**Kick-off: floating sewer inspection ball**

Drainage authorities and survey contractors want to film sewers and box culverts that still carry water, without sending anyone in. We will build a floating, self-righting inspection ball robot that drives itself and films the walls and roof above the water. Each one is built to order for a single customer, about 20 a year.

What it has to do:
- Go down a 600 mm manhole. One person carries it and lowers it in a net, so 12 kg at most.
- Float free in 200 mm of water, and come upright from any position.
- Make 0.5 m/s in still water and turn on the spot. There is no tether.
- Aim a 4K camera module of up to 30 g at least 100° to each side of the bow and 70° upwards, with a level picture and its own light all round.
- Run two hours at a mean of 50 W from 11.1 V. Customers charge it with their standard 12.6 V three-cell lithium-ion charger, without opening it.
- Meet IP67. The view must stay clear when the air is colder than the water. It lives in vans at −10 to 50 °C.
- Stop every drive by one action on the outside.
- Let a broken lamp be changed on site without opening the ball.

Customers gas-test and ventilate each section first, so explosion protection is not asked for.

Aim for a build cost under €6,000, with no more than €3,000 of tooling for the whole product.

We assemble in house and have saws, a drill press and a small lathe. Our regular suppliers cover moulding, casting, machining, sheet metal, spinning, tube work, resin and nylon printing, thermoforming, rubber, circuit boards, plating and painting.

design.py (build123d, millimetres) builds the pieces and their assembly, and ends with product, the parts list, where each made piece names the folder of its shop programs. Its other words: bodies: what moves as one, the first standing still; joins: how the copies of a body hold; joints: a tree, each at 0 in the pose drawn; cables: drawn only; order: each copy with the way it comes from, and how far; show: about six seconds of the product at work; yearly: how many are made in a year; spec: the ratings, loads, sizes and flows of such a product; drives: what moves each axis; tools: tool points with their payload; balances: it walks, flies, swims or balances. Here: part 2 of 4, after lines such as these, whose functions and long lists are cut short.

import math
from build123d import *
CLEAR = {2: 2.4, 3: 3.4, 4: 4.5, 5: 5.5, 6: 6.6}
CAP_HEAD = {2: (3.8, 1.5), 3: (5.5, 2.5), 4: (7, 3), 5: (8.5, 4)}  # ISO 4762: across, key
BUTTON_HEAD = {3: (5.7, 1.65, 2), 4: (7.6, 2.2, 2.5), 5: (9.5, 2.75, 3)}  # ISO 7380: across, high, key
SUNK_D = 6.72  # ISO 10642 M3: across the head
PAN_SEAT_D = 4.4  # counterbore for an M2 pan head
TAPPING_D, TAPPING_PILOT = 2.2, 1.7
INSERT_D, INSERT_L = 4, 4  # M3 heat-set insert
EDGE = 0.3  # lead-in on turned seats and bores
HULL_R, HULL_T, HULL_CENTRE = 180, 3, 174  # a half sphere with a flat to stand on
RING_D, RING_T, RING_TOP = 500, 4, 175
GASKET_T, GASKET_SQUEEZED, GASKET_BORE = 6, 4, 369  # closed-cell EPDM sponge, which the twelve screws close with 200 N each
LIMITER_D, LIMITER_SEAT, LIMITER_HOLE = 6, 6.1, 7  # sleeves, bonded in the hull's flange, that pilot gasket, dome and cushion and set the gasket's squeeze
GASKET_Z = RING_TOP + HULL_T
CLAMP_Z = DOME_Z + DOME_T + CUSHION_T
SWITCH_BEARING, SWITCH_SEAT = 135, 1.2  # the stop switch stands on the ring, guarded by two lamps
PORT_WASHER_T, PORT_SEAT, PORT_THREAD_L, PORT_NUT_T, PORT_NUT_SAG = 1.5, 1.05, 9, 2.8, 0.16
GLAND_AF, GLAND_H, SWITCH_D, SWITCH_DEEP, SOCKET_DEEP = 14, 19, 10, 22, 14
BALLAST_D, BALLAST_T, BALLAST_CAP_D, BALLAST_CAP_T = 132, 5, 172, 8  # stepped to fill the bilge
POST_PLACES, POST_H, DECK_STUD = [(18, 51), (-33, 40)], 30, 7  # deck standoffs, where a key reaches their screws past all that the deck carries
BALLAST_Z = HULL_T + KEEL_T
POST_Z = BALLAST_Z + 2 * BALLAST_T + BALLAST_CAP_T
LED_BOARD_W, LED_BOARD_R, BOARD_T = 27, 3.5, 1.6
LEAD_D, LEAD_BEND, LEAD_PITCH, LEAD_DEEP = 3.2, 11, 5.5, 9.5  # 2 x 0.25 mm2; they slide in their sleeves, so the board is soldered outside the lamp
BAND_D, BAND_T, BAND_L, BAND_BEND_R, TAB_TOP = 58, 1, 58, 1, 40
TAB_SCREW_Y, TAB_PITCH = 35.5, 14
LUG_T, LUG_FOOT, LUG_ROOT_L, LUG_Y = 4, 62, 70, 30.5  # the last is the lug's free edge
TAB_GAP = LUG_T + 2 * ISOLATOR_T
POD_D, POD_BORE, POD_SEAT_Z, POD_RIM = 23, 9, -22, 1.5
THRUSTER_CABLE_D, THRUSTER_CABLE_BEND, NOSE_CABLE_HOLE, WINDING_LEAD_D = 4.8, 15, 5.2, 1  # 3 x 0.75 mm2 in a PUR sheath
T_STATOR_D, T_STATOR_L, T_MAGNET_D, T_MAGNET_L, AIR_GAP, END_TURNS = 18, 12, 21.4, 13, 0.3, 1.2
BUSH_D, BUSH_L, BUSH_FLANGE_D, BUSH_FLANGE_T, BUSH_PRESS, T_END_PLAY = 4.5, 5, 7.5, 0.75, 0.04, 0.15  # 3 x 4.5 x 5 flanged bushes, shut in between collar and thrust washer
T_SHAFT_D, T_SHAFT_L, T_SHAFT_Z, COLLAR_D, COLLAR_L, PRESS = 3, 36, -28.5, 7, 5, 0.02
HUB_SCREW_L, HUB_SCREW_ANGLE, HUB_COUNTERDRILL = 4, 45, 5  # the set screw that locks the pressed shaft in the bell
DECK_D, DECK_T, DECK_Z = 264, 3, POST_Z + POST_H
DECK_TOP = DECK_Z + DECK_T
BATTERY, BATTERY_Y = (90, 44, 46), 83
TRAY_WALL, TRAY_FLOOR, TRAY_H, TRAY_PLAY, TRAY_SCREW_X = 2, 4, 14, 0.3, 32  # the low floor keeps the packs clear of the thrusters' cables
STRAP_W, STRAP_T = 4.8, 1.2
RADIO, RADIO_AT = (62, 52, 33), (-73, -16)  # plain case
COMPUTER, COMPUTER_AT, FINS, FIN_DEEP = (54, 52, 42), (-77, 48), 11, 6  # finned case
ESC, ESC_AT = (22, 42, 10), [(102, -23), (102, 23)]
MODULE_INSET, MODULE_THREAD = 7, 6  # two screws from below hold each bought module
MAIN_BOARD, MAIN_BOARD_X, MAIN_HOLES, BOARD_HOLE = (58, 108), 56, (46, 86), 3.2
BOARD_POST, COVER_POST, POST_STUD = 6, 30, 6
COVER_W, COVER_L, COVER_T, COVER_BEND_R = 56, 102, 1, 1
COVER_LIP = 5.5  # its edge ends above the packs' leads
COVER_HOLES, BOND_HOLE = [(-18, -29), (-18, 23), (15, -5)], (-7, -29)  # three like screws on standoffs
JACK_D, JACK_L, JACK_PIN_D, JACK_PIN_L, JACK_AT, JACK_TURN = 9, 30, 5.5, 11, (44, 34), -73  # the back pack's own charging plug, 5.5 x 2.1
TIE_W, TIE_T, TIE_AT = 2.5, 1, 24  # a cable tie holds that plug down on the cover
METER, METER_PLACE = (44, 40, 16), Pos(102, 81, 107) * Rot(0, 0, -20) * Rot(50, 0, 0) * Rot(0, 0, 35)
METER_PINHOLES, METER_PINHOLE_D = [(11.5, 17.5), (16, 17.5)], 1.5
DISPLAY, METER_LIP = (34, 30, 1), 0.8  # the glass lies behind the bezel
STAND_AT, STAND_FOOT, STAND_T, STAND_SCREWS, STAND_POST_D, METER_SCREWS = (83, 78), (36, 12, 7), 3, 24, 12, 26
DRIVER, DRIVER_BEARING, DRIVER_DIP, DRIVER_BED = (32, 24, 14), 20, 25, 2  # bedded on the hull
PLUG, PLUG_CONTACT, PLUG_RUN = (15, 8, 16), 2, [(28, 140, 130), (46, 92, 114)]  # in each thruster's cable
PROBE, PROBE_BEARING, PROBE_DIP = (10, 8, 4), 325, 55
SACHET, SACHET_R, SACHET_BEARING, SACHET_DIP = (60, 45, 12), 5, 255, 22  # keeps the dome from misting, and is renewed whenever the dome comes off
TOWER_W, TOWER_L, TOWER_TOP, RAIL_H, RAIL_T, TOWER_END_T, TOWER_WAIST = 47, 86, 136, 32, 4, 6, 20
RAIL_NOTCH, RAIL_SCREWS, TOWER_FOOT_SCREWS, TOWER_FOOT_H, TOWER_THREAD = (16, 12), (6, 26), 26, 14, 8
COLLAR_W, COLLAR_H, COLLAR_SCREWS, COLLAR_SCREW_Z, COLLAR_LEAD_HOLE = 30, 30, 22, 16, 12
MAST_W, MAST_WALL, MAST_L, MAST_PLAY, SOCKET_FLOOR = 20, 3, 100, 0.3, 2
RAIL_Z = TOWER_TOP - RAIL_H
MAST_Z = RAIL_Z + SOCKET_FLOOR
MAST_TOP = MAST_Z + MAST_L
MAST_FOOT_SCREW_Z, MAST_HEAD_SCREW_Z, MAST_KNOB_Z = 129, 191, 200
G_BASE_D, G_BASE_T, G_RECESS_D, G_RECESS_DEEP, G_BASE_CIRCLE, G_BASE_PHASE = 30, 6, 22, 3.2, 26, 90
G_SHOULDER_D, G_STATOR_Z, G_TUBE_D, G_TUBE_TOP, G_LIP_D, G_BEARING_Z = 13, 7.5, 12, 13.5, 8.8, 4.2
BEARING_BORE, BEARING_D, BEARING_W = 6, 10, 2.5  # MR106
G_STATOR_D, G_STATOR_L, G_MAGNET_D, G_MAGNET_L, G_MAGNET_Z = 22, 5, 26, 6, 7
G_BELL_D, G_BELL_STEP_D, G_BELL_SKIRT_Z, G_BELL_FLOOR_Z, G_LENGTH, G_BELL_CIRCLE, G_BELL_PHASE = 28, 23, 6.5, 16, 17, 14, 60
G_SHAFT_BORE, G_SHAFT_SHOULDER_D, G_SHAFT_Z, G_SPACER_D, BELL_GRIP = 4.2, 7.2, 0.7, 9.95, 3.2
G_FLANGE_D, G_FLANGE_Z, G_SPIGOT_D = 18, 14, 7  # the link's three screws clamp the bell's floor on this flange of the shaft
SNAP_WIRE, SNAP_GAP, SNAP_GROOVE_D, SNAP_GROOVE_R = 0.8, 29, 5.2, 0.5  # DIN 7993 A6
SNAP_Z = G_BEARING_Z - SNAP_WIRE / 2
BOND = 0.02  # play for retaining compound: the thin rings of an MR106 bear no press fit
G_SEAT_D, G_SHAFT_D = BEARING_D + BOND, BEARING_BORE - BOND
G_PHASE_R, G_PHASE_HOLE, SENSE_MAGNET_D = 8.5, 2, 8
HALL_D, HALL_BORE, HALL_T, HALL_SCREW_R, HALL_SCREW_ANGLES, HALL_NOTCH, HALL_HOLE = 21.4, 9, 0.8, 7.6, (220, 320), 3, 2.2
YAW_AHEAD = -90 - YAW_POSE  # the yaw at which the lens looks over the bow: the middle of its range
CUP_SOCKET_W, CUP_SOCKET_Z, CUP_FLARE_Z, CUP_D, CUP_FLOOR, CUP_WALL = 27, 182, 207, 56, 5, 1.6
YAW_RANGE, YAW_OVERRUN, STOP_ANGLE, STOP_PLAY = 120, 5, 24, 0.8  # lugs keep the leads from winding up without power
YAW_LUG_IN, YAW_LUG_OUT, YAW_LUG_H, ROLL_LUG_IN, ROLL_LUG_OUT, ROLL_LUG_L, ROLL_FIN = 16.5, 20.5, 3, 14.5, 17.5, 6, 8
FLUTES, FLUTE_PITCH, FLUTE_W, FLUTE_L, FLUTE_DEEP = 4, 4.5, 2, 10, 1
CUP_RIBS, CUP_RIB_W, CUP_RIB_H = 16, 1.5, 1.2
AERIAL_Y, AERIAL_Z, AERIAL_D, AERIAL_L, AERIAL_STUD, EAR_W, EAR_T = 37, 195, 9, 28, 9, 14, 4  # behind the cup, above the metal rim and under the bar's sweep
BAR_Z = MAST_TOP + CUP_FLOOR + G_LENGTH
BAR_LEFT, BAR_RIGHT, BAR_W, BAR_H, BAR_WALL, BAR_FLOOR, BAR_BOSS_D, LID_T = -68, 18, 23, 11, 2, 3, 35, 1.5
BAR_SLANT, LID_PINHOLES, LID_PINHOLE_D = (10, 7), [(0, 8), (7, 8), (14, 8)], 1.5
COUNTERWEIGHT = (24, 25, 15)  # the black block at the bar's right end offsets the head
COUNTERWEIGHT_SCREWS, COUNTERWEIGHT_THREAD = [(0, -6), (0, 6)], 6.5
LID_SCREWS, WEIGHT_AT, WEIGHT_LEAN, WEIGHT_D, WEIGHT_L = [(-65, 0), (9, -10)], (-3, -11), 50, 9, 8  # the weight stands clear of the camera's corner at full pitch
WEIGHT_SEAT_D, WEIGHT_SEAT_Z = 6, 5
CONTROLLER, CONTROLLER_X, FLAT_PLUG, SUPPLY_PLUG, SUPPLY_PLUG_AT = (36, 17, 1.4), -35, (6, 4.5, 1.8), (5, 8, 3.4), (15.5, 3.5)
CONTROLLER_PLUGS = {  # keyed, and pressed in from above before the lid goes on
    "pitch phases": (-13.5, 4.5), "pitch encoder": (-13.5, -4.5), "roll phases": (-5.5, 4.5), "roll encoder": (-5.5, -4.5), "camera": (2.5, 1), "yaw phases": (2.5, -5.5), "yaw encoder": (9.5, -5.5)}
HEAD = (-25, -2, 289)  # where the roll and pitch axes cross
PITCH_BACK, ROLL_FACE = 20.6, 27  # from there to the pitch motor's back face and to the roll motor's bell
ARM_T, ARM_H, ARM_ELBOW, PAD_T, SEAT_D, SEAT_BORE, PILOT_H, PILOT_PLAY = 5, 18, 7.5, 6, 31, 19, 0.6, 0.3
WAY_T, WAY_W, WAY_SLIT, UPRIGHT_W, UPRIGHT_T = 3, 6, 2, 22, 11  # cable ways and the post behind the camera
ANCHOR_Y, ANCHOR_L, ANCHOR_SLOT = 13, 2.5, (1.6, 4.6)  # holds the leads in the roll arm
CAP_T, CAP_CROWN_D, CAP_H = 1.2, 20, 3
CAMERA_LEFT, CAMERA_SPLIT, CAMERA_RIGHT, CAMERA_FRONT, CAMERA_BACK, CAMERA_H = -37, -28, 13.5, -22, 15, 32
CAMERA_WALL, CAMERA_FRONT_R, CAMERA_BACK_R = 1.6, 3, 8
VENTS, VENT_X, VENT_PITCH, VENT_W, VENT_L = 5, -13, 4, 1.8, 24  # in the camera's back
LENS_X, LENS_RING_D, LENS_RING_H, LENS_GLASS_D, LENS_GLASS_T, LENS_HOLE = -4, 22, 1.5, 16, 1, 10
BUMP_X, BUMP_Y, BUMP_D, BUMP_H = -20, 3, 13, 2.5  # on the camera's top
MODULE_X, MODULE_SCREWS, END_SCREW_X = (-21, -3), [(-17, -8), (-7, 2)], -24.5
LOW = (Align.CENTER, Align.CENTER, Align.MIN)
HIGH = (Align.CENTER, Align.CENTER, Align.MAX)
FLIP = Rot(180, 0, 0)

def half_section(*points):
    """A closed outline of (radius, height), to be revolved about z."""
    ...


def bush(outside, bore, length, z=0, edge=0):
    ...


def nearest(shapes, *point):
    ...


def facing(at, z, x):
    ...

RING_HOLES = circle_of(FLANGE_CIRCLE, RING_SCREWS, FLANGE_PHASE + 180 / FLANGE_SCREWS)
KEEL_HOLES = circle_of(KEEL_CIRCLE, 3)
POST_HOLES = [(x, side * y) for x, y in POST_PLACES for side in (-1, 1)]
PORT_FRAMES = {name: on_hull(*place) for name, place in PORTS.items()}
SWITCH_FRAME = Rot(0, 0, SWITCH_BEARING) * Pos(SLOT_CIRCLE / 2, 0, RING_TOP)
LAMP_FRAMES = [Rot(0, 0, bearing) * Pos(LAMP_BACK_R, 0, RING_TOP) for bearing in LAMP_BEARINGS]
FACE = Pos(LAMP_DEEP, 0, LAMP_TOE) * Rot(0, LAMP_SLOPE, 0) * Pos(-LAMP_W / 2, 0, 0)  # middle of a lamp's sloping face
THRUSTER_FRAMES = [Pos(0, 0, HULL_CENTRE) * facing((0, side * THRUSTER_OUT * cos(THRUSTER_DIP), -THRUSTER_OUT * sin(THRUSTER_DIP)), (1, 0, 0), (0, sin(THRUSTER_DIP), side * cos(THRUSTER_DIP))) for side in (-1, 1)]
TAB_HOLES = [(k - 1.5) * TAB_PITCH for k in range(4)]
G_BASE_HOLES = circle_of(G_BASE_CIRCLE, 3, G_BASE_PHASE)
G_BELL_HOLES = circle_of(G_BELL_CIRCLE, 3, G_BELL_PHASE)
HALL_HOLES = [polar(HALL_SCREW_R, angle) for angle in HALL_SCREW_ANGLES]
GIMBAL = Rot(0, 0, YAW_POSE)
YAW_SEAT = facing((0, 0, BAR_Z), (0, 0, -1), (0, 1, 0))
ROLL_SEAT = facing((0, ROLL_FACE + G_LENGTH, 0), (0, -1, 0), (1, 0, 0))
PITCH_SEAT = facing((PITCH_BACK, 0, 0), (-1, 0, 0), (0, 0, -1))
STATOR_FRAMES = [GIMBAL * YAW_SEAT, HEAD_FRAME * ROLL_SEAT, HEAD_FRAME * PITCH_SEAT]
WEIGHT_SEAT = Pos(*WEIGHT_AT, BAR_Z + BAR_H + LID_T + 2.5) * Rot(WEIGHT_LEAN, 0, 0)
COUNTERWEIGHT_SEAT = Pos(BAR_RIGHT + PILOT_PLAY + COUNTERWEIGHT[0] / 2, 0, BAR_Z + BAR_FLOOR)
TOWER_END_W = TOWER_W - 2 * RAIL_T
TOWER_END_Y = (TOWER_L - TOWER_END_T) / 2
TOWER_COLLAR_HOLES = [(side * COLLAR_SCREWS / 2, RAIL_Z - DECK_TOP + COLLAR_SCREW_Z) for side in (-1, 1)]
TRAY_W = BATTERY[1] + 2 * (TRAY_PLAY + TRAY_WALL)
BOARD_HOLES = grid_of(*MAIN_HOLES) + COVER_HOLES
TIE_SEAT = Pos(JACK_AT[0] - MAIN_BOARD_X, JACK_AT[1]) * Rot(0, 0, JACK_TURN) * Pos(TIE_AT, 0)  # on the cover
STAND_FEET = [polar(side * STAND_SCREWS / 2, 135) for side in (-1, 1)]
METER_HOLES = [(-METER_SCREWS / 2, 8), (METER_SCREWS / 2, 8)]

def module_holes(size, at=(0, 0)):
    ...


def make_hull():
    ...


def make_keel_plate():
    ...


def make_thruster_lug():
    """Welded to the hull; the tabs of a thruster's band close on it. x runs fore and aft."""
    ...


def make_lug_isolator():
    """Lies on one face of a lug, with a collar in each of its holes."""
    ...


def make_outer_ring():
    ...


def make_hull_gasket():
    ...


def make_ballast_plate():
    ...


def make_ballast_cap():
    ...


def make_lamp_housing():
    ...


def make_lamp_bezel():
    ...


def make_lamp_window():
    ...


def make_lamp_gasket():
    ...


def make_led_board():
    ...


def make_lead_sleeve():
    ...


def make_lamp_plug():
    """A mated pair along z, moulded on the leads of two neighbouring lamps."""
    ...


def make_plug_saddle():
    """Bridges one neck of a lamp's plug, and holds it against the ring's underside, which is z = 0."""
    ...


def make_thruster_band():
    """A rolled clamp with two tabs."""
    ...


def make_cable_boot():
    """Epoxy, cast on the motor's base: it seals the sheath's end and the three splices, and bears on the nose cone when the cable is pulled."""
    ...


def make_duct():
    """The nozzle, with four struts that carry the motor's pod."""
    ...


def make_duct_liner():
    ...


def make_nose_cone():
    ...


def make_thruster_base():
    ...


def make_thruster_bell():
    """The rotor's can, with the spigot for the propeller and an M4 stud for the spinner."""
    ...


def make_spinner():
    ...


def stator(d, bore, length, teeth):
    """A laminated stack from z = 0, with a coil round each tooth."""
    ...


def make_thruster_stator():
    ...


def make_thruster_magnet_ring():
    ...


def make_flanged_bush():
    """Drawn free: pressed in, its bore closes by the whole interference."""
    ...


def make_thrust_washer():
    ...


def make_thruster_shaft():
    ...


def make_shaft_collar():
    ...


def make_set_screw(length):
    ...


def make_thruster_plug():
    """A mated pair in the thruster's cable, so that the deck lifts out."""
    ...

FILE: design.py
def make_battery_tray():
    length = BATTERY[0] + 2 * (TRAY_PLAY + TRAY_WALL)
    with BuildPart() as tray:
        with BuildSketch():
            RectangleRounded(length, TRAY_W, 4)
        extrude(amount=TRAY_H)
        with BuildSketch(Plane.XY.offset(TRAY_FLOOR)):
            RectangleRounded(length - 2 * TRAY_WALL, TRAY_W - 2 * TRAY_WALL, 2)
        extrude(amount=TRAY_H, mode=Mode.SUBTRACT)
        with Locations((-TRAY_SCREW_X, 0, TRAY_FLOOR), (TRAY_SCREW_X, 0, TRAY_FLOOR)):
            CounterBoreHole(CLEAR[3] / 2, 3.3, TRAY_FLOOR - TRAY_WALL)
        with BuildSketch():
            RectangleRounded(2 * TRAY_SCREW_X - 16, BATTERY[1] - 14, 5)
        extrude(amount=TRAY_H, mode=Mode.SUBTRACT)
    return tray.part


def make_battery():
    with BuildPart() as pack:
        Box(*BATTERY, align=LOW)
        fillet(pack.edges(), 4)
    return pack.part


def make_battery_strap():
    """A cable tie round battery, tray and deck; z = 0 is the deck's underside."""
    top, wide = DECK_T + TRAY_FLOOR + BATTERY[2], TRAY_W / 2 + 0.3
    with BuildPart() as strap:
        with BuildSketch(Plane.YZ):
            with BuildSketch(mode=Mode.PRIVATE) as loop:
                Polygon((-wide, 0), (wide, 0), (wide, DECK_T + TRAY_H), (BATTERY[1] / 2, top - 2.3), (BATTERY[1] / 2 - 2.3, top), (2.3 - BATTERY[1] / 2, top), (-BATTERY[1] / 2, top - 2.3), (-wide, DECK_T + TRAY_H), align=None)
            add(offset(loop.sketch, STRAP_T, mode=Mode.PRIVATE))
            add(loop.sketch, mode=Mode.SUBTRACT)
        extrude(amount=STRAP_W / 2, both=True)
        with Locations((0, BATTERY[1] / 2 - 6, top)):
            Box(STRAP_W + 3, 7, 5, align=LOW)
    return strap.part


def module(size, corner):
    """The case of a bought module, with two M3 holes from below."""
    with BuildPart() as case:
        with BuildSketch():
            RectangleRounded(size[0], size[1], corner)
        extrude(amount=size[2])
        chamfer(case.faces().sort_by(Axis.Z)[-1].edges(), 1)
        with Locations(*module_holes(size)):
            Cylinder(3 / 2, MODULE_THREAD, align=LOW, mode=Mode.SUBTRACT)
    return case.part


def make_radio():
    return module(RADIO, 8)


def make_computer():
    with BuildPart() as case:
        add(module(COMPUTER, 4))
        with Locations((0, 0, COMPUTER[2])), GridLocations(4.2, 0, FINS, 1):
            Box(2.2, COMPUTER[1], FIN_DEEP, align=HIGH, mode=Mode.SUBTRACT)
    return case.part


def make_speed_controller():
    return module(ESC, 2)


def make_main_board():
    with BuildPart() as board:
        with BuildSketch():
            RectangleRounded(*MAIN_BOARD, 3)
            with Locations(*BOARD_HOLES):
                Circle(BOARD_HOLE / 2, mode=Mode.SUBTRACT)
        extrude(amount=BOARD_T)
    return board.part


def make_board_cover():
    with BuildPart() as cover:
        with BuildSketch(Plane.YZ) as section:
            with Locations((0, COVER_T)):
                Rectangle(COVER_L, COVER_LIP, align=(Align.CENTER, Align.MAX))
            fillet(section.vertices().group_by(Axis.Y)[-1], COVER_BEND_R + COVER_T)
            with Locations((0, -COVER_LIP)):
                RectangleRounded(COVER_L - 2 * COVER_T, 2 * COVER_LIP, COVER_BEND_R, mode=Mode.SUBTRACT)
        extrude(amount=COVER_W / 2, both=True)
        with Locations(*COVER_HOLES, BOND_HOLE):
            Hole(CLEAR[3] / 2)
        extrude(tie_slots(), COVER_T, mode=Mode.SUBTRACT)
    return cover.part


def tie_slots():
    with BuildSketch() as slots:
        with Locations(TIE_SEAT), GridLocations(0, JACK_D + 2 * TIE_T, 1, 2):
            RectangleRounded(TIE_W + 1.5, 2 * TIE_T, 0.5)
    return slots.sketch


def make_plug_tie():
    """Round the barrel plug, whose axis is z, and through the cover, under which its head lies."""
    with BuildSketch() as loop:
        Circle(JACK_D / 2)
        Rectangle(JACK_D / 2 + COVER_T, JACK_D, align=(Align.MAX, Align.CENTER))
    with BuildPart() as tie:
        with BuildSketch():
            add(offset(loop.sketch, TIE_T, mode=Mode.PRIVATE))
            add(loop.sketch, mode=Mode.SUBTRACT)
        extrude(amount=TIE_W / 2, both=True)
        with Locations((-JACK_D / 2 - COVER_T, 0)):
            Box(3.6, 5, 4.7, align=(Align.MAX, Align.CENTER, Align.CENTER))
    return tie.part


def make_barrel_plug():
    with BuildPart() as plug:
        r, pin, tip = JACK_D / 2, JACK_PIN_D / 2, JACK_L + JACK_PIN_L
        revolve(half_section((0, 0), (pin, 0), (r - 1, JACK_L / 3), (r, JACK_L / 3 + 1), (r, JACK_L), (pin, JACK_L), (pin, tip), (1.05, tip), (1.05, JACK_L + 2), (0, JACK_L + 2)), Axis.Z)
    return plug.part


def make_battery_meter():
    with BuildPart() as meter:
        with BuildSketch():
            RectangleRounded(METER[0], METER[1], 2)
        extrude(amount=METER[2])
        with Locations((0, 0, METER[2])):
            Box(METER[0] - 12, METER[1] - 12, METER_LIP, align=HIGH, mode=Mode.SUBTRACT)
        with Locations((0, 0, METER[2] - METER_LIP)):
            Box(*DISPLAY, align=HIGH, mode=Mode.SUBTRACT)
        with Locations(*[(x, y, METER[2]) for x, y in METER_PINHOLES]):
            Hole(METER_PINHOLE_D / 2, 2)
        with Locations(*METER_HOLES):
            Cylinder(3 / 2, MODULE_THREAD, align=LOW, mode=Mode.SUBTRACT)
    return meter.part


def make_meter_display():
    with BuildPart() as display:
        Box(*DISPLAY, align=HIGH)
    return display.part


def make_meter_stand():
    pad = Pos(-STAND_AT[0], -STAND_AT[1], -DECK_TOP) * METER_PLACE
    with BuildPart() as stand:
        with BuildSketch():
            Circle(STAND_POST_D / 2)
        with BuildSketch(Plane(pad * Pos(0, -4, -STAND_T / 2))):
            Circle(STAND_POST_D / 2)
        loft()
        with BuildSketch():
            SlotOverall(STAND_FOOT[0], STAND_FOOT[1] + 2, rotation=135)
        extrude(amount=STAND_FOOT[2])
        with Locations(*STAND_FEET):
            Cylinder(INSERT_D / 2, INSERT_L + 1.7, align=LOW, mode=Mode.SUBTRACT)
        with BuildSketch(Plane(pad)):
            RectangleRounded(METER[0] - 6, METER[1] - 10, 4)
            with Locations(*METER_HOLES):
                Circle(CLEAR[3] / 2, mode=Mode.SUBTRACT)
        extrude(amount=-STAND_T)
    return stand.part


def make_lamp_driver():
    with BuildPart() as driver:
        Box(*DRIVER, align=LOW)
        fillet(driver.edges().filter_by(Axis.Z), 2)
        with Locations((0, 0, DRIVER[2])), GridLocations(4, 0, 7, 1):
            Box(1.6, DRIVER[1], 2, align=HIGH, mode=Mode.SUBTRACT)
    return driver.part


def make_driver_bed():
    """Heat-conducting adhesive between the lamp driver and the hull, which the water cools."""
    with BuildPart() as bed:
        with Locations((0, 0, HULL_R - HULL_T - DRIVER_BED)):
            Sphere(HULL_R - HULL_T, rotation=(90, 0, 0))
        Box(DRIVER[0], DRIVER[1], 2 * DRIVER_BED, align=HIGH, mode=Mode.INTERSECT)
    return bed.part


def make_leak_probe():
    with BuildPart() as probe:
        Box(*PROBE, align=LOW)
    return probe.part


def make_drying_sachet():
    """A bag of silica gel, which takes the curve of the hull's wall."""
    with BuildPart() as sachet:
        Box(*SACHET, align=LOW)
        fillet(sachet.edges().filter_by_position(Axis.Z, 1, SACHET[2]), SACHET_R)
        with Locations((0, 0, HULL_R - HULL_T)):
            Sphere(HULL_R - HULL_T, rotation=(90, 0, 0), mode=Mode.INTERSECT)
    return sachet.part


# ================================================================ tower and mast
def make_tower_end():
    """x across, y up from the deck."""
    high, half = TOWER_TOP - DECK_TOP, TOWER_END_W / 2
    waist = RAIL_Z - DECK_TOP - TOWER_FOOT_H
    with BuildPart() as end:
        with BuildSketch():
            Rectangle(TOWER_END_W, high, align=(Align.CENTER, Align.MIN))
            with Locations(*[(side * (TOWER_WAIST + TOWER_END_W) / 2, TOWER_FOOT_H + waist / 2) for side in (-1, 1)]):
                RectangleRounded(TOWER_END_W, waist, 4, mode=Mode.SUBTRACT)
            with Locations(*TOWER_COLLAR_HOLES):
                Circle(CLEAR[3] / 2, mode=Mode.SUBTRACT)
        extrude(amount=TOWER_END_T)
        with Locations(*TOWER_TAPS):
            Cylinder(3 / 2, TOWER_THREAD + 1, align=HIGH, mode=Mode.SUBTRACT)
    return end.part


TOWER_TAPS = [facing((side * TOWER_FOOT_SCREWS / 2, 0, TOWER_END_T / 2), (0, -1, 0), (1, 0, 0)) for side in (-1, 1)] + \
             [facing((side * TOWER_END_W / 2, RAIL_Z - DECK_TOP + z, TOWER_END_T / 2), (side, 0, 0), (0, 1, 0)) for side in (-1, 1) for z in RAIL_SCREWS]


def make_tower_rail():
    with BuildPart() as rail:
        with BuildSketch():
            with Locations((0, RAIL_H / 2)):
                RectangleRounded(TOWER_L + 2, RAIL_H, 1.5)
            with Locations((0, RAIL_H)):
                RectangleRounded(RAIL_NOTCH[0], 2 * RAIL_NOTCH[1], 3, mode=Mode.SUBTRACT)
            with Locations(*[(side * TOWER_END_Y, z) for side in (-1, 1) for z in RAIL_SCREWS]):
                Circle(CLEAR[3] / 2, mode=Mode.SUBTRACT)
        extrude(amount=RAIL_T)
    return rail.part


COLLAR_INSERTS = [facing((x, side * (TOWER_END_Y - TOWER_END_T / 2), COLLAR_SCREW_Z), (0, side, 0), (1, 0, 0)) for side in (-1, 1) for x in (-COLLAR_SCREWS / 2, COLLAR_SCREWS / 2)]


def make_mast_collar():
    length = TOWER_L - 2 * TOWER_END_T
    with BuildPart() as collar:
        with BuildSketch():
            RectangleRounded(COLLAR_W, length, 2)
            with GridLocations(0, (length + MAST_W) / 2 - 5, 1, 2):
                RectangleRounded(COLLAR_W - 6, 14, 3, mode=Mode.SUBTRACT)
            Circle(COLLAR_LEAD_HOLE / 2, mode=Mode.SUBTRACT)
        extrude(amount=COLLAR_H)
        with Locations((0, 0, SOCKET_FLOOR)):
            Box(MAST_W + MAST_PLAY, MAST_W + MAST_PLAY, COLLAR_H, align=LOW, mode=Mode.SUBTRACT)
        chamfer(collar.faces().sort_by(Axis.Z)[-1].inner_wires().sort_by_distance((0, 0, COLLAR_H))[0].edges(), 0.8)
        with Locations(*COLLAR_INSERTS):
            Cylinder(INSERT_D / 2, INSERT_L + 1.5, align=HIGH, mode=Mode.SUBTRACT)
        with Locations(facing((0, 0, MAST_FOOT_SCREW_Z - RAIL_Z), (1, 0, 0), (0, 1, 0))):
            Cylinder(CLEAR[3] / 2, COLLAR_W, align=LOW, mode=Mode.SUBTRACT)
    return collar.part


MAST_TAPS = [facing((0, 0, z - MAST_Z), way, (0, 0, 1)) for z, way in ((MAST_FOOT_SCREW_Z, (1, 0, 0)), (MAST_HEAD_SCREW_Z, (0, -1, 0)), (MAST_KNOB_Z, (-1, 0, 0)))]


def make_mast():
    with BuildPart() as mast:
        with BuildSketch():
            Rectangle(MAST_W, MAST_W)
            Rectangle(MAST_W - 2 * MAST_WALL, MAST_W - 2 * MAST_WALL, mode=Mode.SUBTRACT)
        extrude(amount=MAST_L)
        with Locations(*MAST_TAPS):
            Cylinder(3 / 2, MAST_W, align=LOW, mode=Mode.SUBTRACT)
    return mast.part


# ================================================================ gimbal motor, the same at all three axes
def make_gimbal_base():
    with BuildPart() as base:
        revolve(half_section((G_RECESS_D / 2 + EDGE, 0), (G_BASE_D / 2, 0), (G_BASE_D / 2, G_BASE_T), (G_SHOULDER_D / 2, G_BASE_T), (G_SHOULDER_D / 2, G_STATOR_Z), (G_TUBE_D / 2, G_STATOR_Z),
                             (G_TUBE_D / 2, G_TUBE_TOP - EDGE), (G_TUBE_D / 2 - EDGE, G_TUBE_TOP), (G_SEAT_D / 2 + EDGE, G_TUBE_TOP), (G_SEAT_D / 2, G_TUBE_TOP - EDGE), (G_SEAT_D / 2, G_BEARING_Z),
                             (G_LIP_D / 2, G_BEARING_Z), (G_LIP_D / 2, G_RECESS_DEEP), (G_RECESS_D / 2, G_RECESS_DEEP), (G_RECESS_D / 2, EDGE)), Axis.Z)
        with Locations(*G_BASE_HOLES, *HALL_HOLES):
            Hole(2 / 2)
        with Locations((0, -G_PHASE_R)):
            Hole(G_PHASE_HOLE / 2)
    return base.part


G_MAGNET_TOP = G_MAGNET_Z + G_MAGNET_L


def make_gimbal_bell():
    hole = G_SPIGOT_D / 2
    with BuildPart() as bell:
        revolve(half_section((G_MAGNET_D / 2 + EDGE, G_BELL_SKIRT_Z), (G_BELL_D / 2, G_BELL_SKIRT_Z), (G_BELL_D / 2, G_LENGTH - EDGE), (G_BELL_D / 2 - EDGE, G_LENGTH), (hole, G_LENGTH),
                             (hole, G_BELL_FLOOR_Z), (G_BELL_STEP_D / 2, G_BELL_FLOOR_Z), (G_BELL_STEP_D / 2, G_MAGNET_TOP), (G_MAGNET_D / 2, G_MAGNET_TOP),
                             (G_MAGNET_D / 2, G_BELL_SKIRT_Z + EDGE)), Axis.Z)
        with Locations(*G_BELL_HOLES):
            Hole(CLEAR[2] / 2)
    return bell.part


def make_gimbal_shaft():
    """Hollow for the leads, and in one piece with the flange that carries the link. Its shoulder bears on the front bearing;
    the back one is bonded under a weight, which preloads the pair, and a snap ring backs it."""
    r, bore, spigot = G_SHAFT_D / 2, G_SHAFT_BORE / 2, (G_SPIGOT_D - BOND) / 2
    with BuildPart() as shaft:
        revolve(half_section((bore, G_SHAFT_Z + EDGE / 2), (bore + EDGE / 2, G_SHAFT_Z), (r - EDGE, G_SHAFT_Z), (r, G_SHAFT_Z + EDGE), (r, G_TUBE_TOP), (G_SHAFT_SHOULDER_D / 2, G_TUBE_TOP),
                             (G_SHAFT_SHOULDER_D / 2, G_FLANGE_Z), (G_FLANGE_D / 2, G_FLANGE_Z), (G_FLANGE_D / 2, G_BELL_FLOOR_Z), (spigot, G_BELL_FLOOR_Z), (spigot, G_LENGTH - EDGE), (spigot - EDGE, G_LENGTH),
                             (bore + EDGE / 2, G_LENGTH), (bore, G_LENGTH - EDGE / 2)), Axis.Z)
        with Locations((0, 0, SNAP_Z)):
            Torus(SNAP_GROOVE_D / 2 + SNAP_GROOVE_R, SNAP_GROOVE_R, mode=Mode.SUBTRACT)
        with Locations(*G_BELL_HOLES):
            Hole(2 / 2)
    return shaft.part


def make_snap_ring():
    with BuildPart() as ring:
        Torus(BEARING_BORE / 2, SNAP_WIRE / 2, major_angle=360 - SNAP_GAP)
    return ring.part


G_SPACER_L = G_TUBE_TOP - G_BEARING_Z - 2 * BEARING_W


def make_bearing_spacer():
    return bush(G_SPACER_D, G_LIP_D, G_SPACER_L)


def make_hall_board():
    with BuildPart() as board:
        with BuildSketch():
            Circle(HALL_D / 2)
            Circle(HALL_BORE / 2, mode=Mode.SUBTRACT)
            with Locations((0, -HALL_D / 2)):
                SlotOverall(2 * (HALL_D / 2 - G_PHASE_R) + HALL_NOTCH, HALL_NOTCH, rotation=90, mode=Mode.SUBTRACT)
            with Locations(*HALL_HOLES):
                Circle(HALL_HOLE / 2, mode=Mode.SUBTRACT)
        extrude(amount=HALL_T)
    return board.part


def make_gimbal_stator():
    return stator(G_STATOR_D, G_TUBE_D + 0.04, G_STATOR_L, 12)


def make_gimbal_magnet_ring():
    return bush(G_MAGNET_D - 0.04, G_STATOR_D + 2 * AIR_GAP, G_MAGNET_L, edge=EDGE)


def make_bearing_inner_ring():
    return bush(7.9, BEARING_BORE, BEARING_W, edge=0.15)


def make_bearing_outer_ring():
    return bush(BEARING_D, 8, BEARING_W, edge=0.15)


def make_phase_sleeve():
    return bush(G_PHASE_HOLE + 0.1, G_PHASE_HOLE - 0.5, G_BASE_T - G_RECESS_DEEP)


def make_encoder_magnet():
    return bush(SENSE_MAGNET_D, BEARING_BORE + 0.04, G_RECESS_DEEP - G_SHAFT_Z - 0.4, edge=0.15)


# ================================================================ gimbal links
def base_pilot():
    """The ring by which a link centres a motor's base."""
    return bush(G_RECESS_D - PILOT_PLAY, SEAT_BORE, PILOT_H)


def base_openings(deep):
    """What a link gives up behind a motor's base: room for the leads, and three screw holes."""
    with BuildPart() as room:
        with BuildSketch(Plane.XY.offset(PILOT_H)):
            Circle(SEAT_BORE / 2)
            with Locations((0, -G_PHASE_R)):
                SlotOverall(8, WAY_W, rotation=90)
            with Locations(*G_BASE_HOLES):
                Circle(CLEAR[2] / 2)
        extrude(amount=-deep - PILOT_H)
    return room.part


def bell_openings(deep):
    """What a link gives up at a motor's bell: its register, a hole for the leads, and three counterbored screw holes."""
    with BuildPart() as room:
        with Locations((0, 0, G_LENGTH)):
            Cylinder((G_BELL_D + PILOT_PLAY) / 2, G_LENGTH - G_BELL_SKIRT_Z, align=HIGH)
            Cylinder(7.6 / 2, deep, align=LOW)
            with Locations(*G_BELL_HOLES):
                Cylinder(CLEAR[2] / 2, deep, align=LOW)
                if deep > BELL_GRIP:
                    with Locations((0, 0, BELL_GRIP)):
                        Cylinder(PAN_SEAT_D / 2, deep - BELL_GRIP, align=LOW)
    return room.part


def stop_sector(inside, outside, low, high, angle=STOP_ANGLE):
    """A stop lug round a motor, or the notch that it runs in; centred on +y."""
    with BuildPart() as sector:
        revolve(Rot(0, 0, 90 - angle / 2) * half_section((inside, low), (outside, low), (outside, high), (inside, high)), Axis.Z, angle)
    return sector.part


def make_yaw_cup():
    """Sits on the mast, and carries the yaw motor's bell inside its ribbed flare and the aerial on an ear."""
    neck, top, floor = CUP_SOCKET_W / 2, BAR_Z - 1, MAST_TOP + CUP_FLOOR
    with BuildPart() as cup:
        with BuildSketch(Plane.XY.offset(CUP_SOCKET_Z)):
            RectangleRounded(CUP_SOCKET_W, CUP_SOCKET_W, 4)
        extrude(amount=floor - CUP_SOCKET_Z)
        revolve(half_section((0, CUP_FLARE_Z), (neck + 3, CUP_FLARE_Z), (CUP_D / 2, top - 5), (CUP_D / 2, top - 1), (CUP_D / 2 - 1, top), (0, top)), Axis.Z)
        for k in range(CUP_RIBS):
            with BuildSketch(Plane.XZ.rotated((0, 0, (k + 0.5) * 360 / CUP_RIBS))):
                Polygon((neck + 2, CUP_FLARE_Z), (neck + 3 + CUP_RIB_H, CUP_FLARE_Z), (CUP_D / 2 - 0.5, top - 5.5 - CUP_RIB_H), (CUP_D / 2 - 0.5, top - 5), (neck + 2, top - 5), align=None)
            extrude(amount=CUP_RIB_W / 2, both=True)
        with BuildSketch(Plane.XY.offset(AERIAL_Z)):
            SlotCenterPoint((0, AERIAL_Y / 2), (0, AERIAL_Y), EAR_W)
            with Locations((0, AERIAL_Y)):
                Circle(CLEAR[6] / 2, mode=Mode.SUBTRACT)
        extrude(amount=-EAR_T)
        revolve(half_section((0, floor + 2), (neck + 5.5, floor + 2), (CUP_D / 2 - CUP_WALL, top - 4.5), (CUP_D / 2 - CUP_WALL, top - CUP_WALL), (G_BASE_D / 2 + 1, top - CUP_WALL), (G_BASE_D / 2 + 1, top), (0, top)), Axis.Z, mode=Mode.SUBTRACT)
        add(GIMBAL * Rot(0, 0, YAW_AHEAD) * YAW_SEAT * stop_sector(YAW_LUG_IN - STOP_PLAY, YAW_LUG_OUT + STOP_PLAY, 0, YAW_LUG_H, 2 * (YAW_RANGE + YAW_OVERRUN) + STOP_ANGLE), mode=Mode.SUBTRACT)
        with Locations((0, 0, MAST_TOP)):
            Box(MAST_W + MAST_PLAY, MAST_W + MAST_PLAY, MAST_L, align=HIGH, mode=Mode.SUBTRACT)
        chamfer(cup.faces().sort_by(Axis.Z)[0].inner_wires()[0].edges(), 0.8)
        for side in (-1, 1):
            with BuildSketch(Plane.XZ.offset(side * neck)), Locations((0, CUP_FLARE_Z - FLUTE_L / 2 - 1)), GridLocations(FLUTE_PITCH, 0, FLUTES, 1):
                SlotOverall(FLUTE_L, FLUTE_W, rotation=90)
            extrude(amount=-side * FLUTE_DEEP, mode=Mode.SUBTRACT)
        add(YAW_SEAT * bell_openings(CUP_FLOOR), mode=Mode.SUBTRACT)
        with Locations(*[Pos(0, 0, MAST_Z) * tap for tap in MAST_TAPS[1:]]):
            Cylinder(CLEAR[3] / 2, CUP_SOCKET_W, align=LOW, mode=Mode.SUBTRACT)
    return cup.part


def make_aerial():
    with BuildPart() as aerial:
        Cylinder(AERIAL_D / 2, AERIAL_L, align=LOW)
        fillet(aerial.edges().sort_by(Axis.Z)[-1], 3)
        Cylinder(6 / 2, AERIAL_STUD, align=HIGH)
    return aerial.part


def make_aerial_nut():
    with BuildPart() as nut:
        add(hexagon(10, 0, 3))
        Hole(6 / 2)
    return nut.part


def bar_slant(wall=0):
    """What is cut from under the bar's left end."""
    run, rise = BAR_SLANT
    with BuildPart() as wedge:
        with BuildSketch(Plane.XZ), Locations((BAR_LEFT, BAR_Z)):
            Polygon((0, 0), (run + wall * run / rise, 0), (0, rise + wall), align=None)
        extrude(amount=BAR_W, both=True)
    return wedge.part


def bar_outline(inset=0):
    with BuildSketch() as outline:
        with Locations(((BAR_LEFT + BAR_RIGHT) / 2, 0)):
            RectangleRounded(BAR_RIGHT - BAR_LEFT - 2 * inset, BAR_W - 2 * inset, 3 - inset)
        Circle(BAR_BOSS_D / 2 - inset)
    return outline.sketch

def make_yaw_arm():
    """The hollow bar for the gimbal's controller, with a tongue for the counterweight, and the post that carries the roll motor, with a fin that stops the roll arm's lug.
    The leads drop straight down the post to a window in its heel, and go straight on from there into the bar."""
    x, back, top = HEAD[0], HEAD[1] + ROLL_FACE + G_LENGTH + ARM_T, BAR_Z + BAR_H
    shoulder = HEAD[2] - SEAT_D / 2 - 2
    seat = Pos(*HEAD) * ROLL_SEAT
    with BuildPart() as trough:
        extrude(Pos(0, 0, BAR_Z + BAR_FLOOR) * bar_outline(BAR_WALL), BAR_H)
        add(bar_slant(BAR_WALL), mode=Mode.SUBTRACT)
    with BuildPart() as arm:
        extrude(Pos(0, 0, BAR_Z) * bar_outline(), BAR_H)
        with BuildSketch(Plane.XY.offset(BAR_Z)):
            RectangleRounded(BAR_RIGHT + COUNTERWEIGHT[0], BAR_W, 3, align=(Align.MIN, Align.CENTER))
        extrude(amount=BAR_FLOOR)
        add(YAW_SEAT * stop_sector(YAW_LUG_IN, YAW_LUG_OUT, 0, YAW_LUG_H))
        with BuildSketch(Plane.YZ.offset(x)) as post:
            Polygon((0, BAR_Z), (back, BAR_Z), (back, HEAD[2]), (back - ARM_T, HEAD[2]), (back - ARM_T, shoulder), (back - UPRIGHT_T, shoulder - 6), (back - UPRIGHT_T, top), (0, top), align=None)
            fillet(nearest(post.vertices(), back, BAR_Z, 0), 8)
            fillet(nearest(post.vertices(), back - UPRIGHT_T, top, 0), 6)
        extrude(amount=UPRIGHT_W / 2, both=True)
        with BuildSketch(Plane(seat)):
            RectangleRounded(SEAT_D, SEAT_D, 7)
        extrude(amount=-ARM_T)
        with Locations(seat * Pos(0, -SEAT_D / 2, 0)):
            Box(ROLL_FIN, ROLL_FIN, G_LENGTH - 2, align=(Align.CENTER, Align.MAX, Align.MIN))
        add(trough.part, mode=Mode.SUBTRACT)
        with BuildSketch(Plane.YZ.offset(x)) as way:
            Polygon((0, BAR_Z + BAR_FLOOR), (back, BAR_Z + BAR_FLOOR), (back, top - 1.5), (back - 1, top - 1.5), (back - 1, HEAD[2]), (back - 1 - WAY_T, HEAD[2]), (back - 1 - WAY_T, shoulder - 4),
                    (back - UPRIGHT_T + BAR_WALL, shoulder - 9), (back - UPRIGHT_T + BAR_WALL, top - 1.5), (0, top - 1.5), align=None)
        extrude(amount=WAY_W, both=True, mode=Mode.SUBTRACT)
        with Locations(*[(sx, sy, BAR_Z + BAR_FLOOR) for sx, sy in LID_SCREWS]):
            Cylinder(3, BAR_H - BAR_FLOOR, align=LOW)
            Cylinder(TAPPING_PILOT / 2, BAR_H, align=LOW, mode=Mode.SUBTRACT)
        add(bar_slant(), mode=Mode.SUBTRACT)
        with Locations(*[COUNTERWEIGHT_SEAT * Pos(x, y, -BAR_FLOOR) * FLIP for x, y in COUNTERWEIGHT_SCREWS]):
            CounterSinkHole(CLEAR[3] / 2, SUNK_D / 2, BAR_FLOOR, 90)
        for frame, deep in ((YAW_SEAT, BAR_FLOOR), (seat, ARM_T)):
            add(frame * base_pilot())
            add(frame * base_openings(deep), mode=Mode.SUBTRACT)
    return arm.part


def make_yaw_arm_lid():
    seat = Pos(0, 0, -BAR_Z - BAR_H) * WEIGHT_SEAT
    with BuildPart() as lid:
        with Locations(seat):
            Cylinder(WEIGHT_D / 2, 9, align=HIGH)
        split(bisect_by=Plane.XY, keep=Keep.TOP)
        extrude(bar_outline(), LID_T)
        with Locations(seat):
            Cylinder(WEIGHT_D / 2 + 0.2, WEIGHT_L, align=LOW, mode=Mode.SUBTRACT)
            Cylinder(TAPPING_PILOT / 2, 9, align=HIGH, mode=Mode.SUBTRACT)
        with Locations(*LID_SCREWS):
            Hole(CLEAR[2] / 2)
        with Locations(*LID_PINHOLES):
            Hole(LID_PINHOLE_D / 2)
    return lid.part


def make_counterweight():
    with BuildPart() as weight:
        Box(*COUNTERWEIGHT, align=LOW)
        with Locations(*COUNTERWEIGHT_SCREWS):
            Cylinder(3 / 2, COUNTERWEIGHT_THREAD + 1, align=LOW, mode=Mode.SUBTRACT)
    return weight.part


def make_trim_weight():
    with BuildPart() as weight:
        revolve(half_section((CLEAR[2] / 2, 0), (WEIGHT_D / 2, 0), (WEIGHT_D / 2, WEIGHT_L - EDGE), (WEIGHT_D / 2 - EDGE, WEIGHT_L), (WEIGHT_SEAT_D / 2, WEIGHT_L),
                             (WEIGHT_SEAT_D / 2, WEIGHT_SEAT_Z), (CLEAR[2] / 2, WEIGHT_SEAT_Z)), Axis.Z)
    return weight.part


def make_gimbal_controller():
    """The board with its plugs mated."""
    with BuildPart() as controller:
        Box(*CONTROLLER, align=LOW)
        with Locations((0, 0, CONTROLLER[2])):
            with Locations(*CONTROLLER_PLUGS.values()):
                Box(*FLAT_PLUG, align=LOW)
            with Locations(SUPPLY_PLUG_AT):
                Box(*SUPPLY_PLUG, align=LOW)
    return controller.part


def elbow(inside, outside):
    """The roll arm's plan between two offsets from its inner faces."""
    x, y = PITCH_BACK, ROLL_FACE - PAD_T
    cut = lambda d: ARM_ELBOW - 0.6 * (ARM_T - d)
    with BuildSketch() as plan:
        Polygon((x + outside, 0), (x + outside, y + outside + 0.5 - cut(outside)), (x + outside - cut(outside), y + outside + 0.5), (0, y + outside + 0.5),
                (0, y + inside + 0.5), (x + inside - cut(inside), y + inside + 0.5), (x + inside, y + inside + 0.5 - cut(inside)), (x + inside, 0), align=None)
        fillet([v for v in plan.vertices() if v.X > 1 and v.Y > 1], 4)
    return plan.sketch


def make_roll_arm():
    """From the roll motor's bell round the camera's corner to the pitch motor; z = 0 holds both axes. The leads are laid into its way through a slit."""
    with BuildPart() as arm:
        extrude(elbow(0, ARM_T), ARM_H / 2, both=True)
        with Locations(PITCH_SEAT):
            Cylinder(SEAT_D / 2, ARM_T, align=HIGH)
        with Locations(ROLL_SEAT * Pos(0, 0, G_LENGTH - 1)):
            Cylinder(SEAT_D / 2, PAD_T + 1, align=LOW)
        add(ROLL_SEAT * stop_sector(ROLL_LUG_IN, ROLL_LUG_OUT, G_LENGTH - ROLL_LUG_L, G_LENGTH + 2))
        extrude(elbow(1, 1 + WAY_T), WAY_W / 2, both=True, mode=Mode.SUBTRACT)
        extrude(elbow(-1, 2), WAY_SLIT / 2, both=True, mode=Mode.SUBTRACT)
        add(PITCH_SEAT * base_pilot())
        add(PITCH_SEAT * base_openings(ARM_T), mode=Mode.SUBTRACT)
        add(ROLL_SEAT * bell_openings(PAD_T), mode=Mode.SUBTRACT)
    return arm.part


def make_lead_anchor():
    """Foam tape round the leads in the roll arm's way, so that their twist doesn't reach the solder pads."""
    with BuildPart() as anchor:
        with BuildSketch():
            Rectangle(WAY_T, WAY_W)
            RectangleRounded(*ANCHOR_SLOT, 0.3, mode=Mode.SUBTRACT)
        extrude(amount=ANCHOR_L)
    return anchor.part


def make_motor_cap():
    with BuildPart() as cap:
        r = CAP_CROWN_D / 2
        revolve(half_section((r - 1.5, 0), (SEAT_D / 2, 0), (SEAT_D / 2, CAP_T), (r + 0.7, CAP_T), (r - 0.5, CAP_H), (0, CAP_H), (0, CAP_H - CAP_T), (r - 2.5, CAP_H - CAP_T)), Axis.Z)
        with Locations(*G_BASE_HOLES):
            Hole(CLEAR[2] / 2)
    return cap.part


def camera_outline(inset=0):
    """The camera's section across the pitch axis."""
    with BuildSketch() as outline:
        with Locations(((CAMERA_FRONT + CAMERA_BACK) / 2, 0)):
            Rectangle(CAMERA_BACK - CAMERA_FRONT - 2 * inset, CAMERA_H - 2 * inset)
        fillet(outline.vertices().group_by(Axis.X)[-1], CAMERA_BACK_R - inset)
        fillet(outline.vertices().group_by(Axis.X)[0], max(CAMERA_FRONT_R - inset, 0.5))
    return outline.sketch


LENS_SEAT = facing((LENS_X, CAMERA_FRONT, 0), (0, -1, 0), (1, 0, 0))
CAMERA_WEB_X = PITCH_BACK - G_LENGTH - BELL_GRIP


def make_camera_body():
    with BuildPart() as body:
        extrude(Plane.YZ.offset(CAMERA_SPLIT) * camera_outline(), CAMERA_RIGHT - CAMERA_SPLIT)
        chamfer(body.faces().sort_by(Axis.X)[-1].edges(), 0.6)
        extrude(Plane.YZ.offset(CAMERA_SPLIT) * camera_outline(CAMERA_WALL), CAMERA_WEB_X - CAMERA_SPLIT, mode=Mode.SUBTRACT)
        add(PITCH_SEAT * bell_openings(BELL_GRIP), mode=Mode.SUBTRACT)
        with Locations(LENS_SEAT):
            Cone(LENS_RING_D / 2, LENS_RING_D / 2 - 1, LENS_RING_H, align=LOW)
            Cylinder(LENS_GLASS_D / 2 + 0.15, LENS_RING_H, align=LOW, mode=Mode.SUBTRACT)
            Cylinder(LENS_HOLE / 2, CAMERA_WALL, align=HIGH, mode=Mode.SUBTRACT)
        with Locations((BUMP_X, BUMP_Y, CAMERA_H / 2 - 0.5)):
            Cone(BUMP_D / 2, BUMP_D / 2 - 1.5, BUMP_H + 0.5, align=LOW)
        with Locations(*[(x, y, -CAMERA_H / 2) for x, y in MODULE_SCREWS + [(END_SCREW_X, 0)]]):
            Cylinder(CLEAR[2] / 2, CAMERA_WALL, align=LOW, mode=Mode.SUBTRACT)
        with BuildSketch(Plane.XZ.offset(-CAMERA_BACK)), Locations((VENT_X, 0)), GridLocations(VENT_PITCH, 0, VENTS, 1):
            SlotOverall(VENT_L, VENT_W, rotation=90)
        extrude(amount=CAMERA_BACK_R, mode=Mode.SUBTRACT)
    return body.part


def make_camera_end():
    """The slanted cap that closes the camera's left end; a rim centres it and one screw holds it."""
    def slant(wall):
        with BuildSketch(Plane.XZ) as side:
            Polygon((0, -CAMERA_H), (CAMERA_SPLIT - 1.5 + wall, -CAMERA_H), (CAMERA_SPLIT - 1.5 + wall, -CAMERA_H / 2), (CAMERA_LEFT + wall, CAMERA_H / 2 - 6), (CAMERA_LEFT + wall, CAMERA_H), (0, CAMERA_H), align=None)
        return extrude(side.sketch, CAMERA_H, both=True, mode=Mode.PRIVATE)

    rim = CAMERA_WALL + 0.2
    with BuildPart() as room:
        extrude(Plane.YZ.offset(CAMERA_LEFT) * camera_outline(rim + 1.2), -CAMERA_LEFT)
        add(slant(CAMERA_WALL), mode=Mode.INTERSECT)
    with BuildPart() as end:
        extrude(Plane.YZ.offset(CAMERA_LEFT) * camera_outline(), CAMERA_SPLIT - CAMERA_LEFT)
        add(slant(0), mode=Mode.INTERSECT)
        extrude(Plane.YZ.offset(CAMERA_SPLIT) * camera_outline(rim), 2.5)
        add(room.part, mode=Mode.SUBTRACT)
        with Locations((CAMERA_SPLIT - 0.5, 0, rim - CAMERA_H / 2)):
            Box(END_SCREW_X - CAMERA_SPLIT + 3.5, 6, 6, align=(Align.MIN, Align.CENTER, Align.MIN))
        with Locations((END_SCREW_X, 0, -CAMERA_H / 2)):
            Cylinder(TAPPING_PILOT / 2, 10, align=LOW, mode=Mode.SUBTRACT)
    return end.part


def make_camera_module():
    """Video block with its inertial sensor, and the sensor head that looks through the lens ring."""
    floor, front = CAMERA_WALL - CAMERA_H / 2, CAMERA_FRONT + CAMERA_WALL + 0.3
    with BuildPart() as camera:
        with Locations((MODULE_X[0], -15, floor)):
            Box(MODULE_X[1] - MODULE_X[0], 21, 24, align=Align.MIN)
        with Locations((LENS_X, front, 0)):
            Box(8, 6, 9, align=(Align.CENTER, Align.MIN, Align.CENTER))
        with Locations(facing((LENS_X, front, 0), (0, 1, 0), (1, 0, 0))):
            Cone(3.5, 2, 1, align=LOW, mode=Mode.SUBTRACT)
        with Locations(*[(x, y, floor) for x, y in MODULE_SCREWS]):
            Cylinder(2 / 2, 5, align=LOW, mode=Mode.SUBTRACT)
    return camera.part


def make_lens_glass():
    with BuildPart() as glass:
        Cylinder(LENS_GLASS_D / 2, LENS_GLASS_T, align=LOW)
    return glass.part


# ================================================================ hull fittings, M12 x 1.5; each seats on z = 0
def hexagon(across, z, height):
    with BuildPart() as part:
        with BuildSketch(Plane.XY.offset(z)):
            RegularPolygon(across / 2, 6, major_radius=False)
        extrude(amount=height)
    return part.part


def fitting(*head):
    with BuildPart() as part:
        revolve(half_section((0, -PORT_THREAD_L), (5.3, -PORT_THREAD_L), (6, 0.7 - PORT_THREAD_L), (6, 0), (8.5, 0), (8.5, 1), *head), Axis.Z)
    return part.part


def make_cable_gland(cable_d):
    with BuildPart() as gland:
        add(fitting((5.8, 1), (5.8, 12), (6.7, 12), (6.7, 15), (4.5, GLAND_H), (0, GLAND_H)))
        add(hexagon(GLAND_AF, 1, 3.6))
        add(hexagon(GLAND_AF, 5.6, 6.4))
        Hole(cable_d / 2)
    return gland.part


def make_main_switch():
    with BuildPart() as switch:
        add(fitting((7, 2), (4.5, 2), (4.5, 3.5), (0, 3.5)))
        Cylinder(SWITCH_D / 2, SWITCH_DEEP, align=HIGH)
    return switch.part


def make_charging_socket():
    with BuildPart() as socket:
        add(fitting((7.5, 1), (7.5, 13), (6.5, 14), (0, 14)))
        Cylinder(4.5, SOCKET_DEEP, align=HIGH)
    return socket.part


def make_vent_plug():
    with BuildPart() as vent:
        add(fitting((7, 1), (7, 7), (5.5, 8), (0, 8)))
        add(hexagon(GLAND_AF + 1, 1, 3))
        Cylinder(2.5, PORT_THREAD_L, align=HIGH, mode=Mode.SUBTRACT)
    return vent.part


def make_port_washer():
    return bush(17, 12, PORT_WASHER_T)


def make_port_nut():
    with BuildPart() as nut:
        add(hexagon(15, 0.4, PORT_NUT_T - 0.4))
        Cylinder(7.5, 0.4, align=LOW)
        Hole(12 / 2)
    return nut.part


# ================================================================ fasteners; each seats on z = 0, its shank toward -z
def screw(d, length, *head, key=None):
    with BuildPart() as part:
        revolve(half_section((0, -length), (0.38 * d, -length), (d / 2, 0.12 * d - length), (d / 2, 0), *head), Axis.Z)
        with BuildSketch(Plane.XY.offset(head[-1][1])):
            if key:
                RegularPolygon(key / 2, 6, major_radius=False)
            else:
                Rectangle(d, 0.5)
                Rectangle(0.5, d)
        extrude(amount=-0.55 * head[-1][1], mode=Mode.SUBTRACT)
    return part.part


def make_cap_screw(d, length):
    across, key = CAP_HEAD[d]
    return screw(d, length, (across / 2, 0), (across / 2, 0.9 * d), (0.45 * across, d), (0, d), key=key)


def make_button_screw(d, length):
    across, high, key = BUTTON_HEAD[d]
    return screw(d, length, (across / 2, 0), (across / 2, 0.15 * high), (0.4 * across, 0.65 * high), (0.23 * across, high), (0, high), key=key)


def make_sunk_screw(length):
    """Its head's top is z = 0."""
    with BuildPart() as part:
        revolve(half_section((0, -length), (1.15, -length), (3 / 2, 0.35 - length), (3 / 2, (3 - SUNK_D) / 2), (SUNK_D / 2, 0), (0, 0)), Axis.Z)
        add(hexagon(2, -1.1, 1.1), mode=Mode.SUBTRACT)
    return part.part


def make_pan_screw(length):
    return screw(2, length, (2, 0), (2, 0.7), (1.2, 1.6), (0, 1.6))


def make_tapping_screw(length):
    return screw(TAPPING_D, length, (2.1, 0), (2.1, 1), (1.4, 1.8), (0, 1.8))


def make_thumb_screw():
    return screw(3, 8, (3, 0), (3, 5), (6, 5), (6, 7.5), (0, 7.5), key=0.8)


def make_lock_nut():
    with BuildPart() as nut:
        add(hexagon(5.5, 0, 2.4))
        Cylinder(2.5, 4, align=LOW)
        Hole(3 / 2)
    return nut.part


def make_standoff(d, across, length, stud, deep):
    with BuildPart() as standoff:
        add(hexagon(across, 0, length))
        Cylinder(d / 2, stud, align=HIGH)
        with Locations((0, 0, length)):
            Cylinder(d / 2, deep, align=HIGH, mode=Mode.SUBTRACT)
    return standoff.part


def make_insert():
    return bush(INSERT_D, 3, INSERT_L, -INSERT_L)


def make_limiter():
    return bush(LIMITER_D, 4.3, CLAMP_Z - RING_TOP)


# ================================================================ where the copies go
def over(frames, *places):
    """Each of places in each of frames."""
    return [frame * place for frame in frames for place in places]


def at(points, z, turn=Location()):
    return [Pos(x, y, z) * turn for x, y in points]


FACES = over(LAMP_FRAMES, FACE)
SIDES, LEAD_PORTS = ["port", "starboard"], ["lamps", "switch"]
FITTING_PORTS = SIDES + LEAD_PORTS + ["charge", "vent"]
SEATED = {name: frame * Pos(0, 0, PORT_SEAT) for name, frame in PORT_FRAMES.items()}
SWITCH_SEATED = SWITCH_FRAME * Pos(0, 0, SWITCH_SEAT)
TAB_SIDES = [-1, 1]  # the side of each band's tabs that looks up
TAB_SCREWS = [frame * facing((side * (TAB_GAP / 2 + BAND_T), TAB_SCREW_Y, z), (side, 0, 0), (0, 0, 1)) for frame, side in zip(THRUSTER_FRAMES, TAB_SIDES) for z in TAB_HOLES]
LUG_FACES = [Pos(side * LUG_T / 2, 0, 0) * Rot(0, -side * 90, 0) for side in (-1, 1)]
RAIL_FRAMES = [facing((side * TOWER_END_W / 2, 0, RAIL_Z), (side, 0, 0), (0, side, 0)) for side in (-1, 1)]
TOWER_END_FRAMES = [facing((0, side * (TOWER_END_Y - TOWER_END_T / 2), DECK_TOP), (0, side, 0), (-side, 0, 0)) for side in (-1, 1)]
CAP_FRAMES = [frame * Pos(0, 0, -ARM_T) * Rot(0, 180, 0) for frame in STATOR_FRAMES[1:]]
HALL_FRAMES = over(STATOR_FRAMES, Pos(0, 0, G_RECESS_DEEP) * Rot(0, 180, 0))
BEARING_PLACES = [Pos(0, 0, G_BEARING_Z), Pos(0, 0, G_TUBE_TOP - BEARING_W)]
COLLAR_FRAMES = over(THRUSTER_FRAMES, Pos(0, 0, POD_SEAT_Z - BUSH_FLANGE_T - T_END_PLAY - COLLAR_L))
PLUG_RUNS = [[Vector(x, side * y, z) for x, y, z in PLUG_RUN] for side in (-1, 1)]
PLUG_FRAMES = [facing(a + (b - a) * 0.6, b - a, (b - a).cross(Vector(0, 0, 1))) for a, b in PLUG_RUNS]
BATTERY_FRAMES = [Pos(0, side * BATTERY_Y, DECK_TOP) * Rot(0, 0, 90 + 90 * side) for side in (-1, 1)]

if __name__ == "__main__":
    gland, lead_gland, lamp_plug, saddle, isolator = make_cable_gland(THRUSTER_CABLE_D), make_cable_gland(LEAD_D), make_lamp_plug(), make_plug_saddle(), make_lug_isolator()
    washer, port_nut, limiter, sleeve, insert = make_port_washer(), make_port_nut(), make_limiter(), make_lead_sleeve(), make_insert()
    housing, bezel, window, lamp_gasket, led_board = make_lamp_housing(), make_lamp_bezel(), make_lamp_window(), make_lamp_gasket(), make_led_board()
    lug, band, duct, nose, spinner = make_thruster_lug(), make_thruster_band(), make_duct(), make_nose_cone(), make_spinner()
    t_base, t_bell, t_stator, t_magnets, t_shaft = make_thruster_base(), make_thruster_bell(), make_thruster_stator(), make_thruster_magnet_ring(), make_thruster_shaft()
    t_bush, t_collar, set_screw, lock_nut, plug = make_flanged_bush(), make_shaft_collar(), make_set_screw((COLLAR_D - T_SHAFT_D) / 2), make_lock_nut(), make_thruster_plug()
    liner, hub_screw, boot, thrust_washer = make_duct_liner(), make_set_screw(HUB_SCREW_L), make_cable_boot(), make_thrust_washer()
    g_base, g_bell, g_shaft, g_stator, g_magnets = make_gimbal_base(), make_gimbal_bell(), make_gimbal_shaft(), make_gimbal_stator(), make_gimbal_magnet_ring()
    inner, outer, spacer, snap_ring, sense, hall = make_bearing_inner_ring(), make_bearing_outer_ring(), make_bearing_spacer(), make_snap_ring(), make_encoder_magnet(), make_hall_board()
    plate, tray, battery, strap, esc = make_ballast_plate(), make_battery_tray(), make_battery(), make_battery_strap(), make_speed_controller()
    tower_end, rail, cap, phase_sleeve = make_tower_end(), make_tower_rail(), make_motor_cap(), make_phase_sleeve()
    deck_post, board_post, cover_post = make_standoff(5, 8, POST_H, DECK_STUD, 10), make_standoff(3, 5.5, BOARD_POST, POST_STUD, 5), make_standoff(3, 5.5, COVER_POST, POST_STUD, 6)
    m2 = {length: make_pan_screw(length) for length in (3, 5, 6, 10, 12)}
    m3 = {length: make_button_screw(3, length) for length in (4, 6, 8, 10, 14)}
    m4, m5_long, m5_short, tapping, sunk = make_cap_screw(4, 20), make_cap_screw(5, 25), make_button_screw(5, 10), make_tapping_screw(6.5), make_sunk_screw(8)
    assembly = Compound(children=[
        Pos() * make_hull(),  # Hull-1
        Pos(0, 0, HULL_T) * make_keel_plate(),  # Keel plate-1
        *[p * lug for p in over(THRUSTER_FRAMES, LUG_FACES[0])],  # Thruster lug
        *[p * isolator for p in over(THRUSTER_FRAMES, *LUG_FACES)],  # Lug isolator
        *[Pos(0, 0, BALLAST_Z + k * BALLAST_T) * plate for k in range(2)],  # Ballast plate
        Pos(0, 0, POST_Z - BALLAST_CAP_T) * make_ballast_cap(),  # Ballast cap-1
        *[p * m5_long for p in at(KEEL_HOLES, POST_Z)],  # Ballast screw
        *[p * deck_post for p in at(POST_HOLES, POST_Z)],  # Deck standoff
        Pos(0, 0, RING_TOP - RING_T) * make_outer_ring(),  # Outer ring-1
        *[p * sunk for p in at(RING_HOLES, GASKET_Z)],  # Ring screw
        Pos(0, 0, GASKET_Z - (GASKET_T - GASKET_SQUEEZED) / 2) * make_hull_gasket(),  # Hull gasket-1
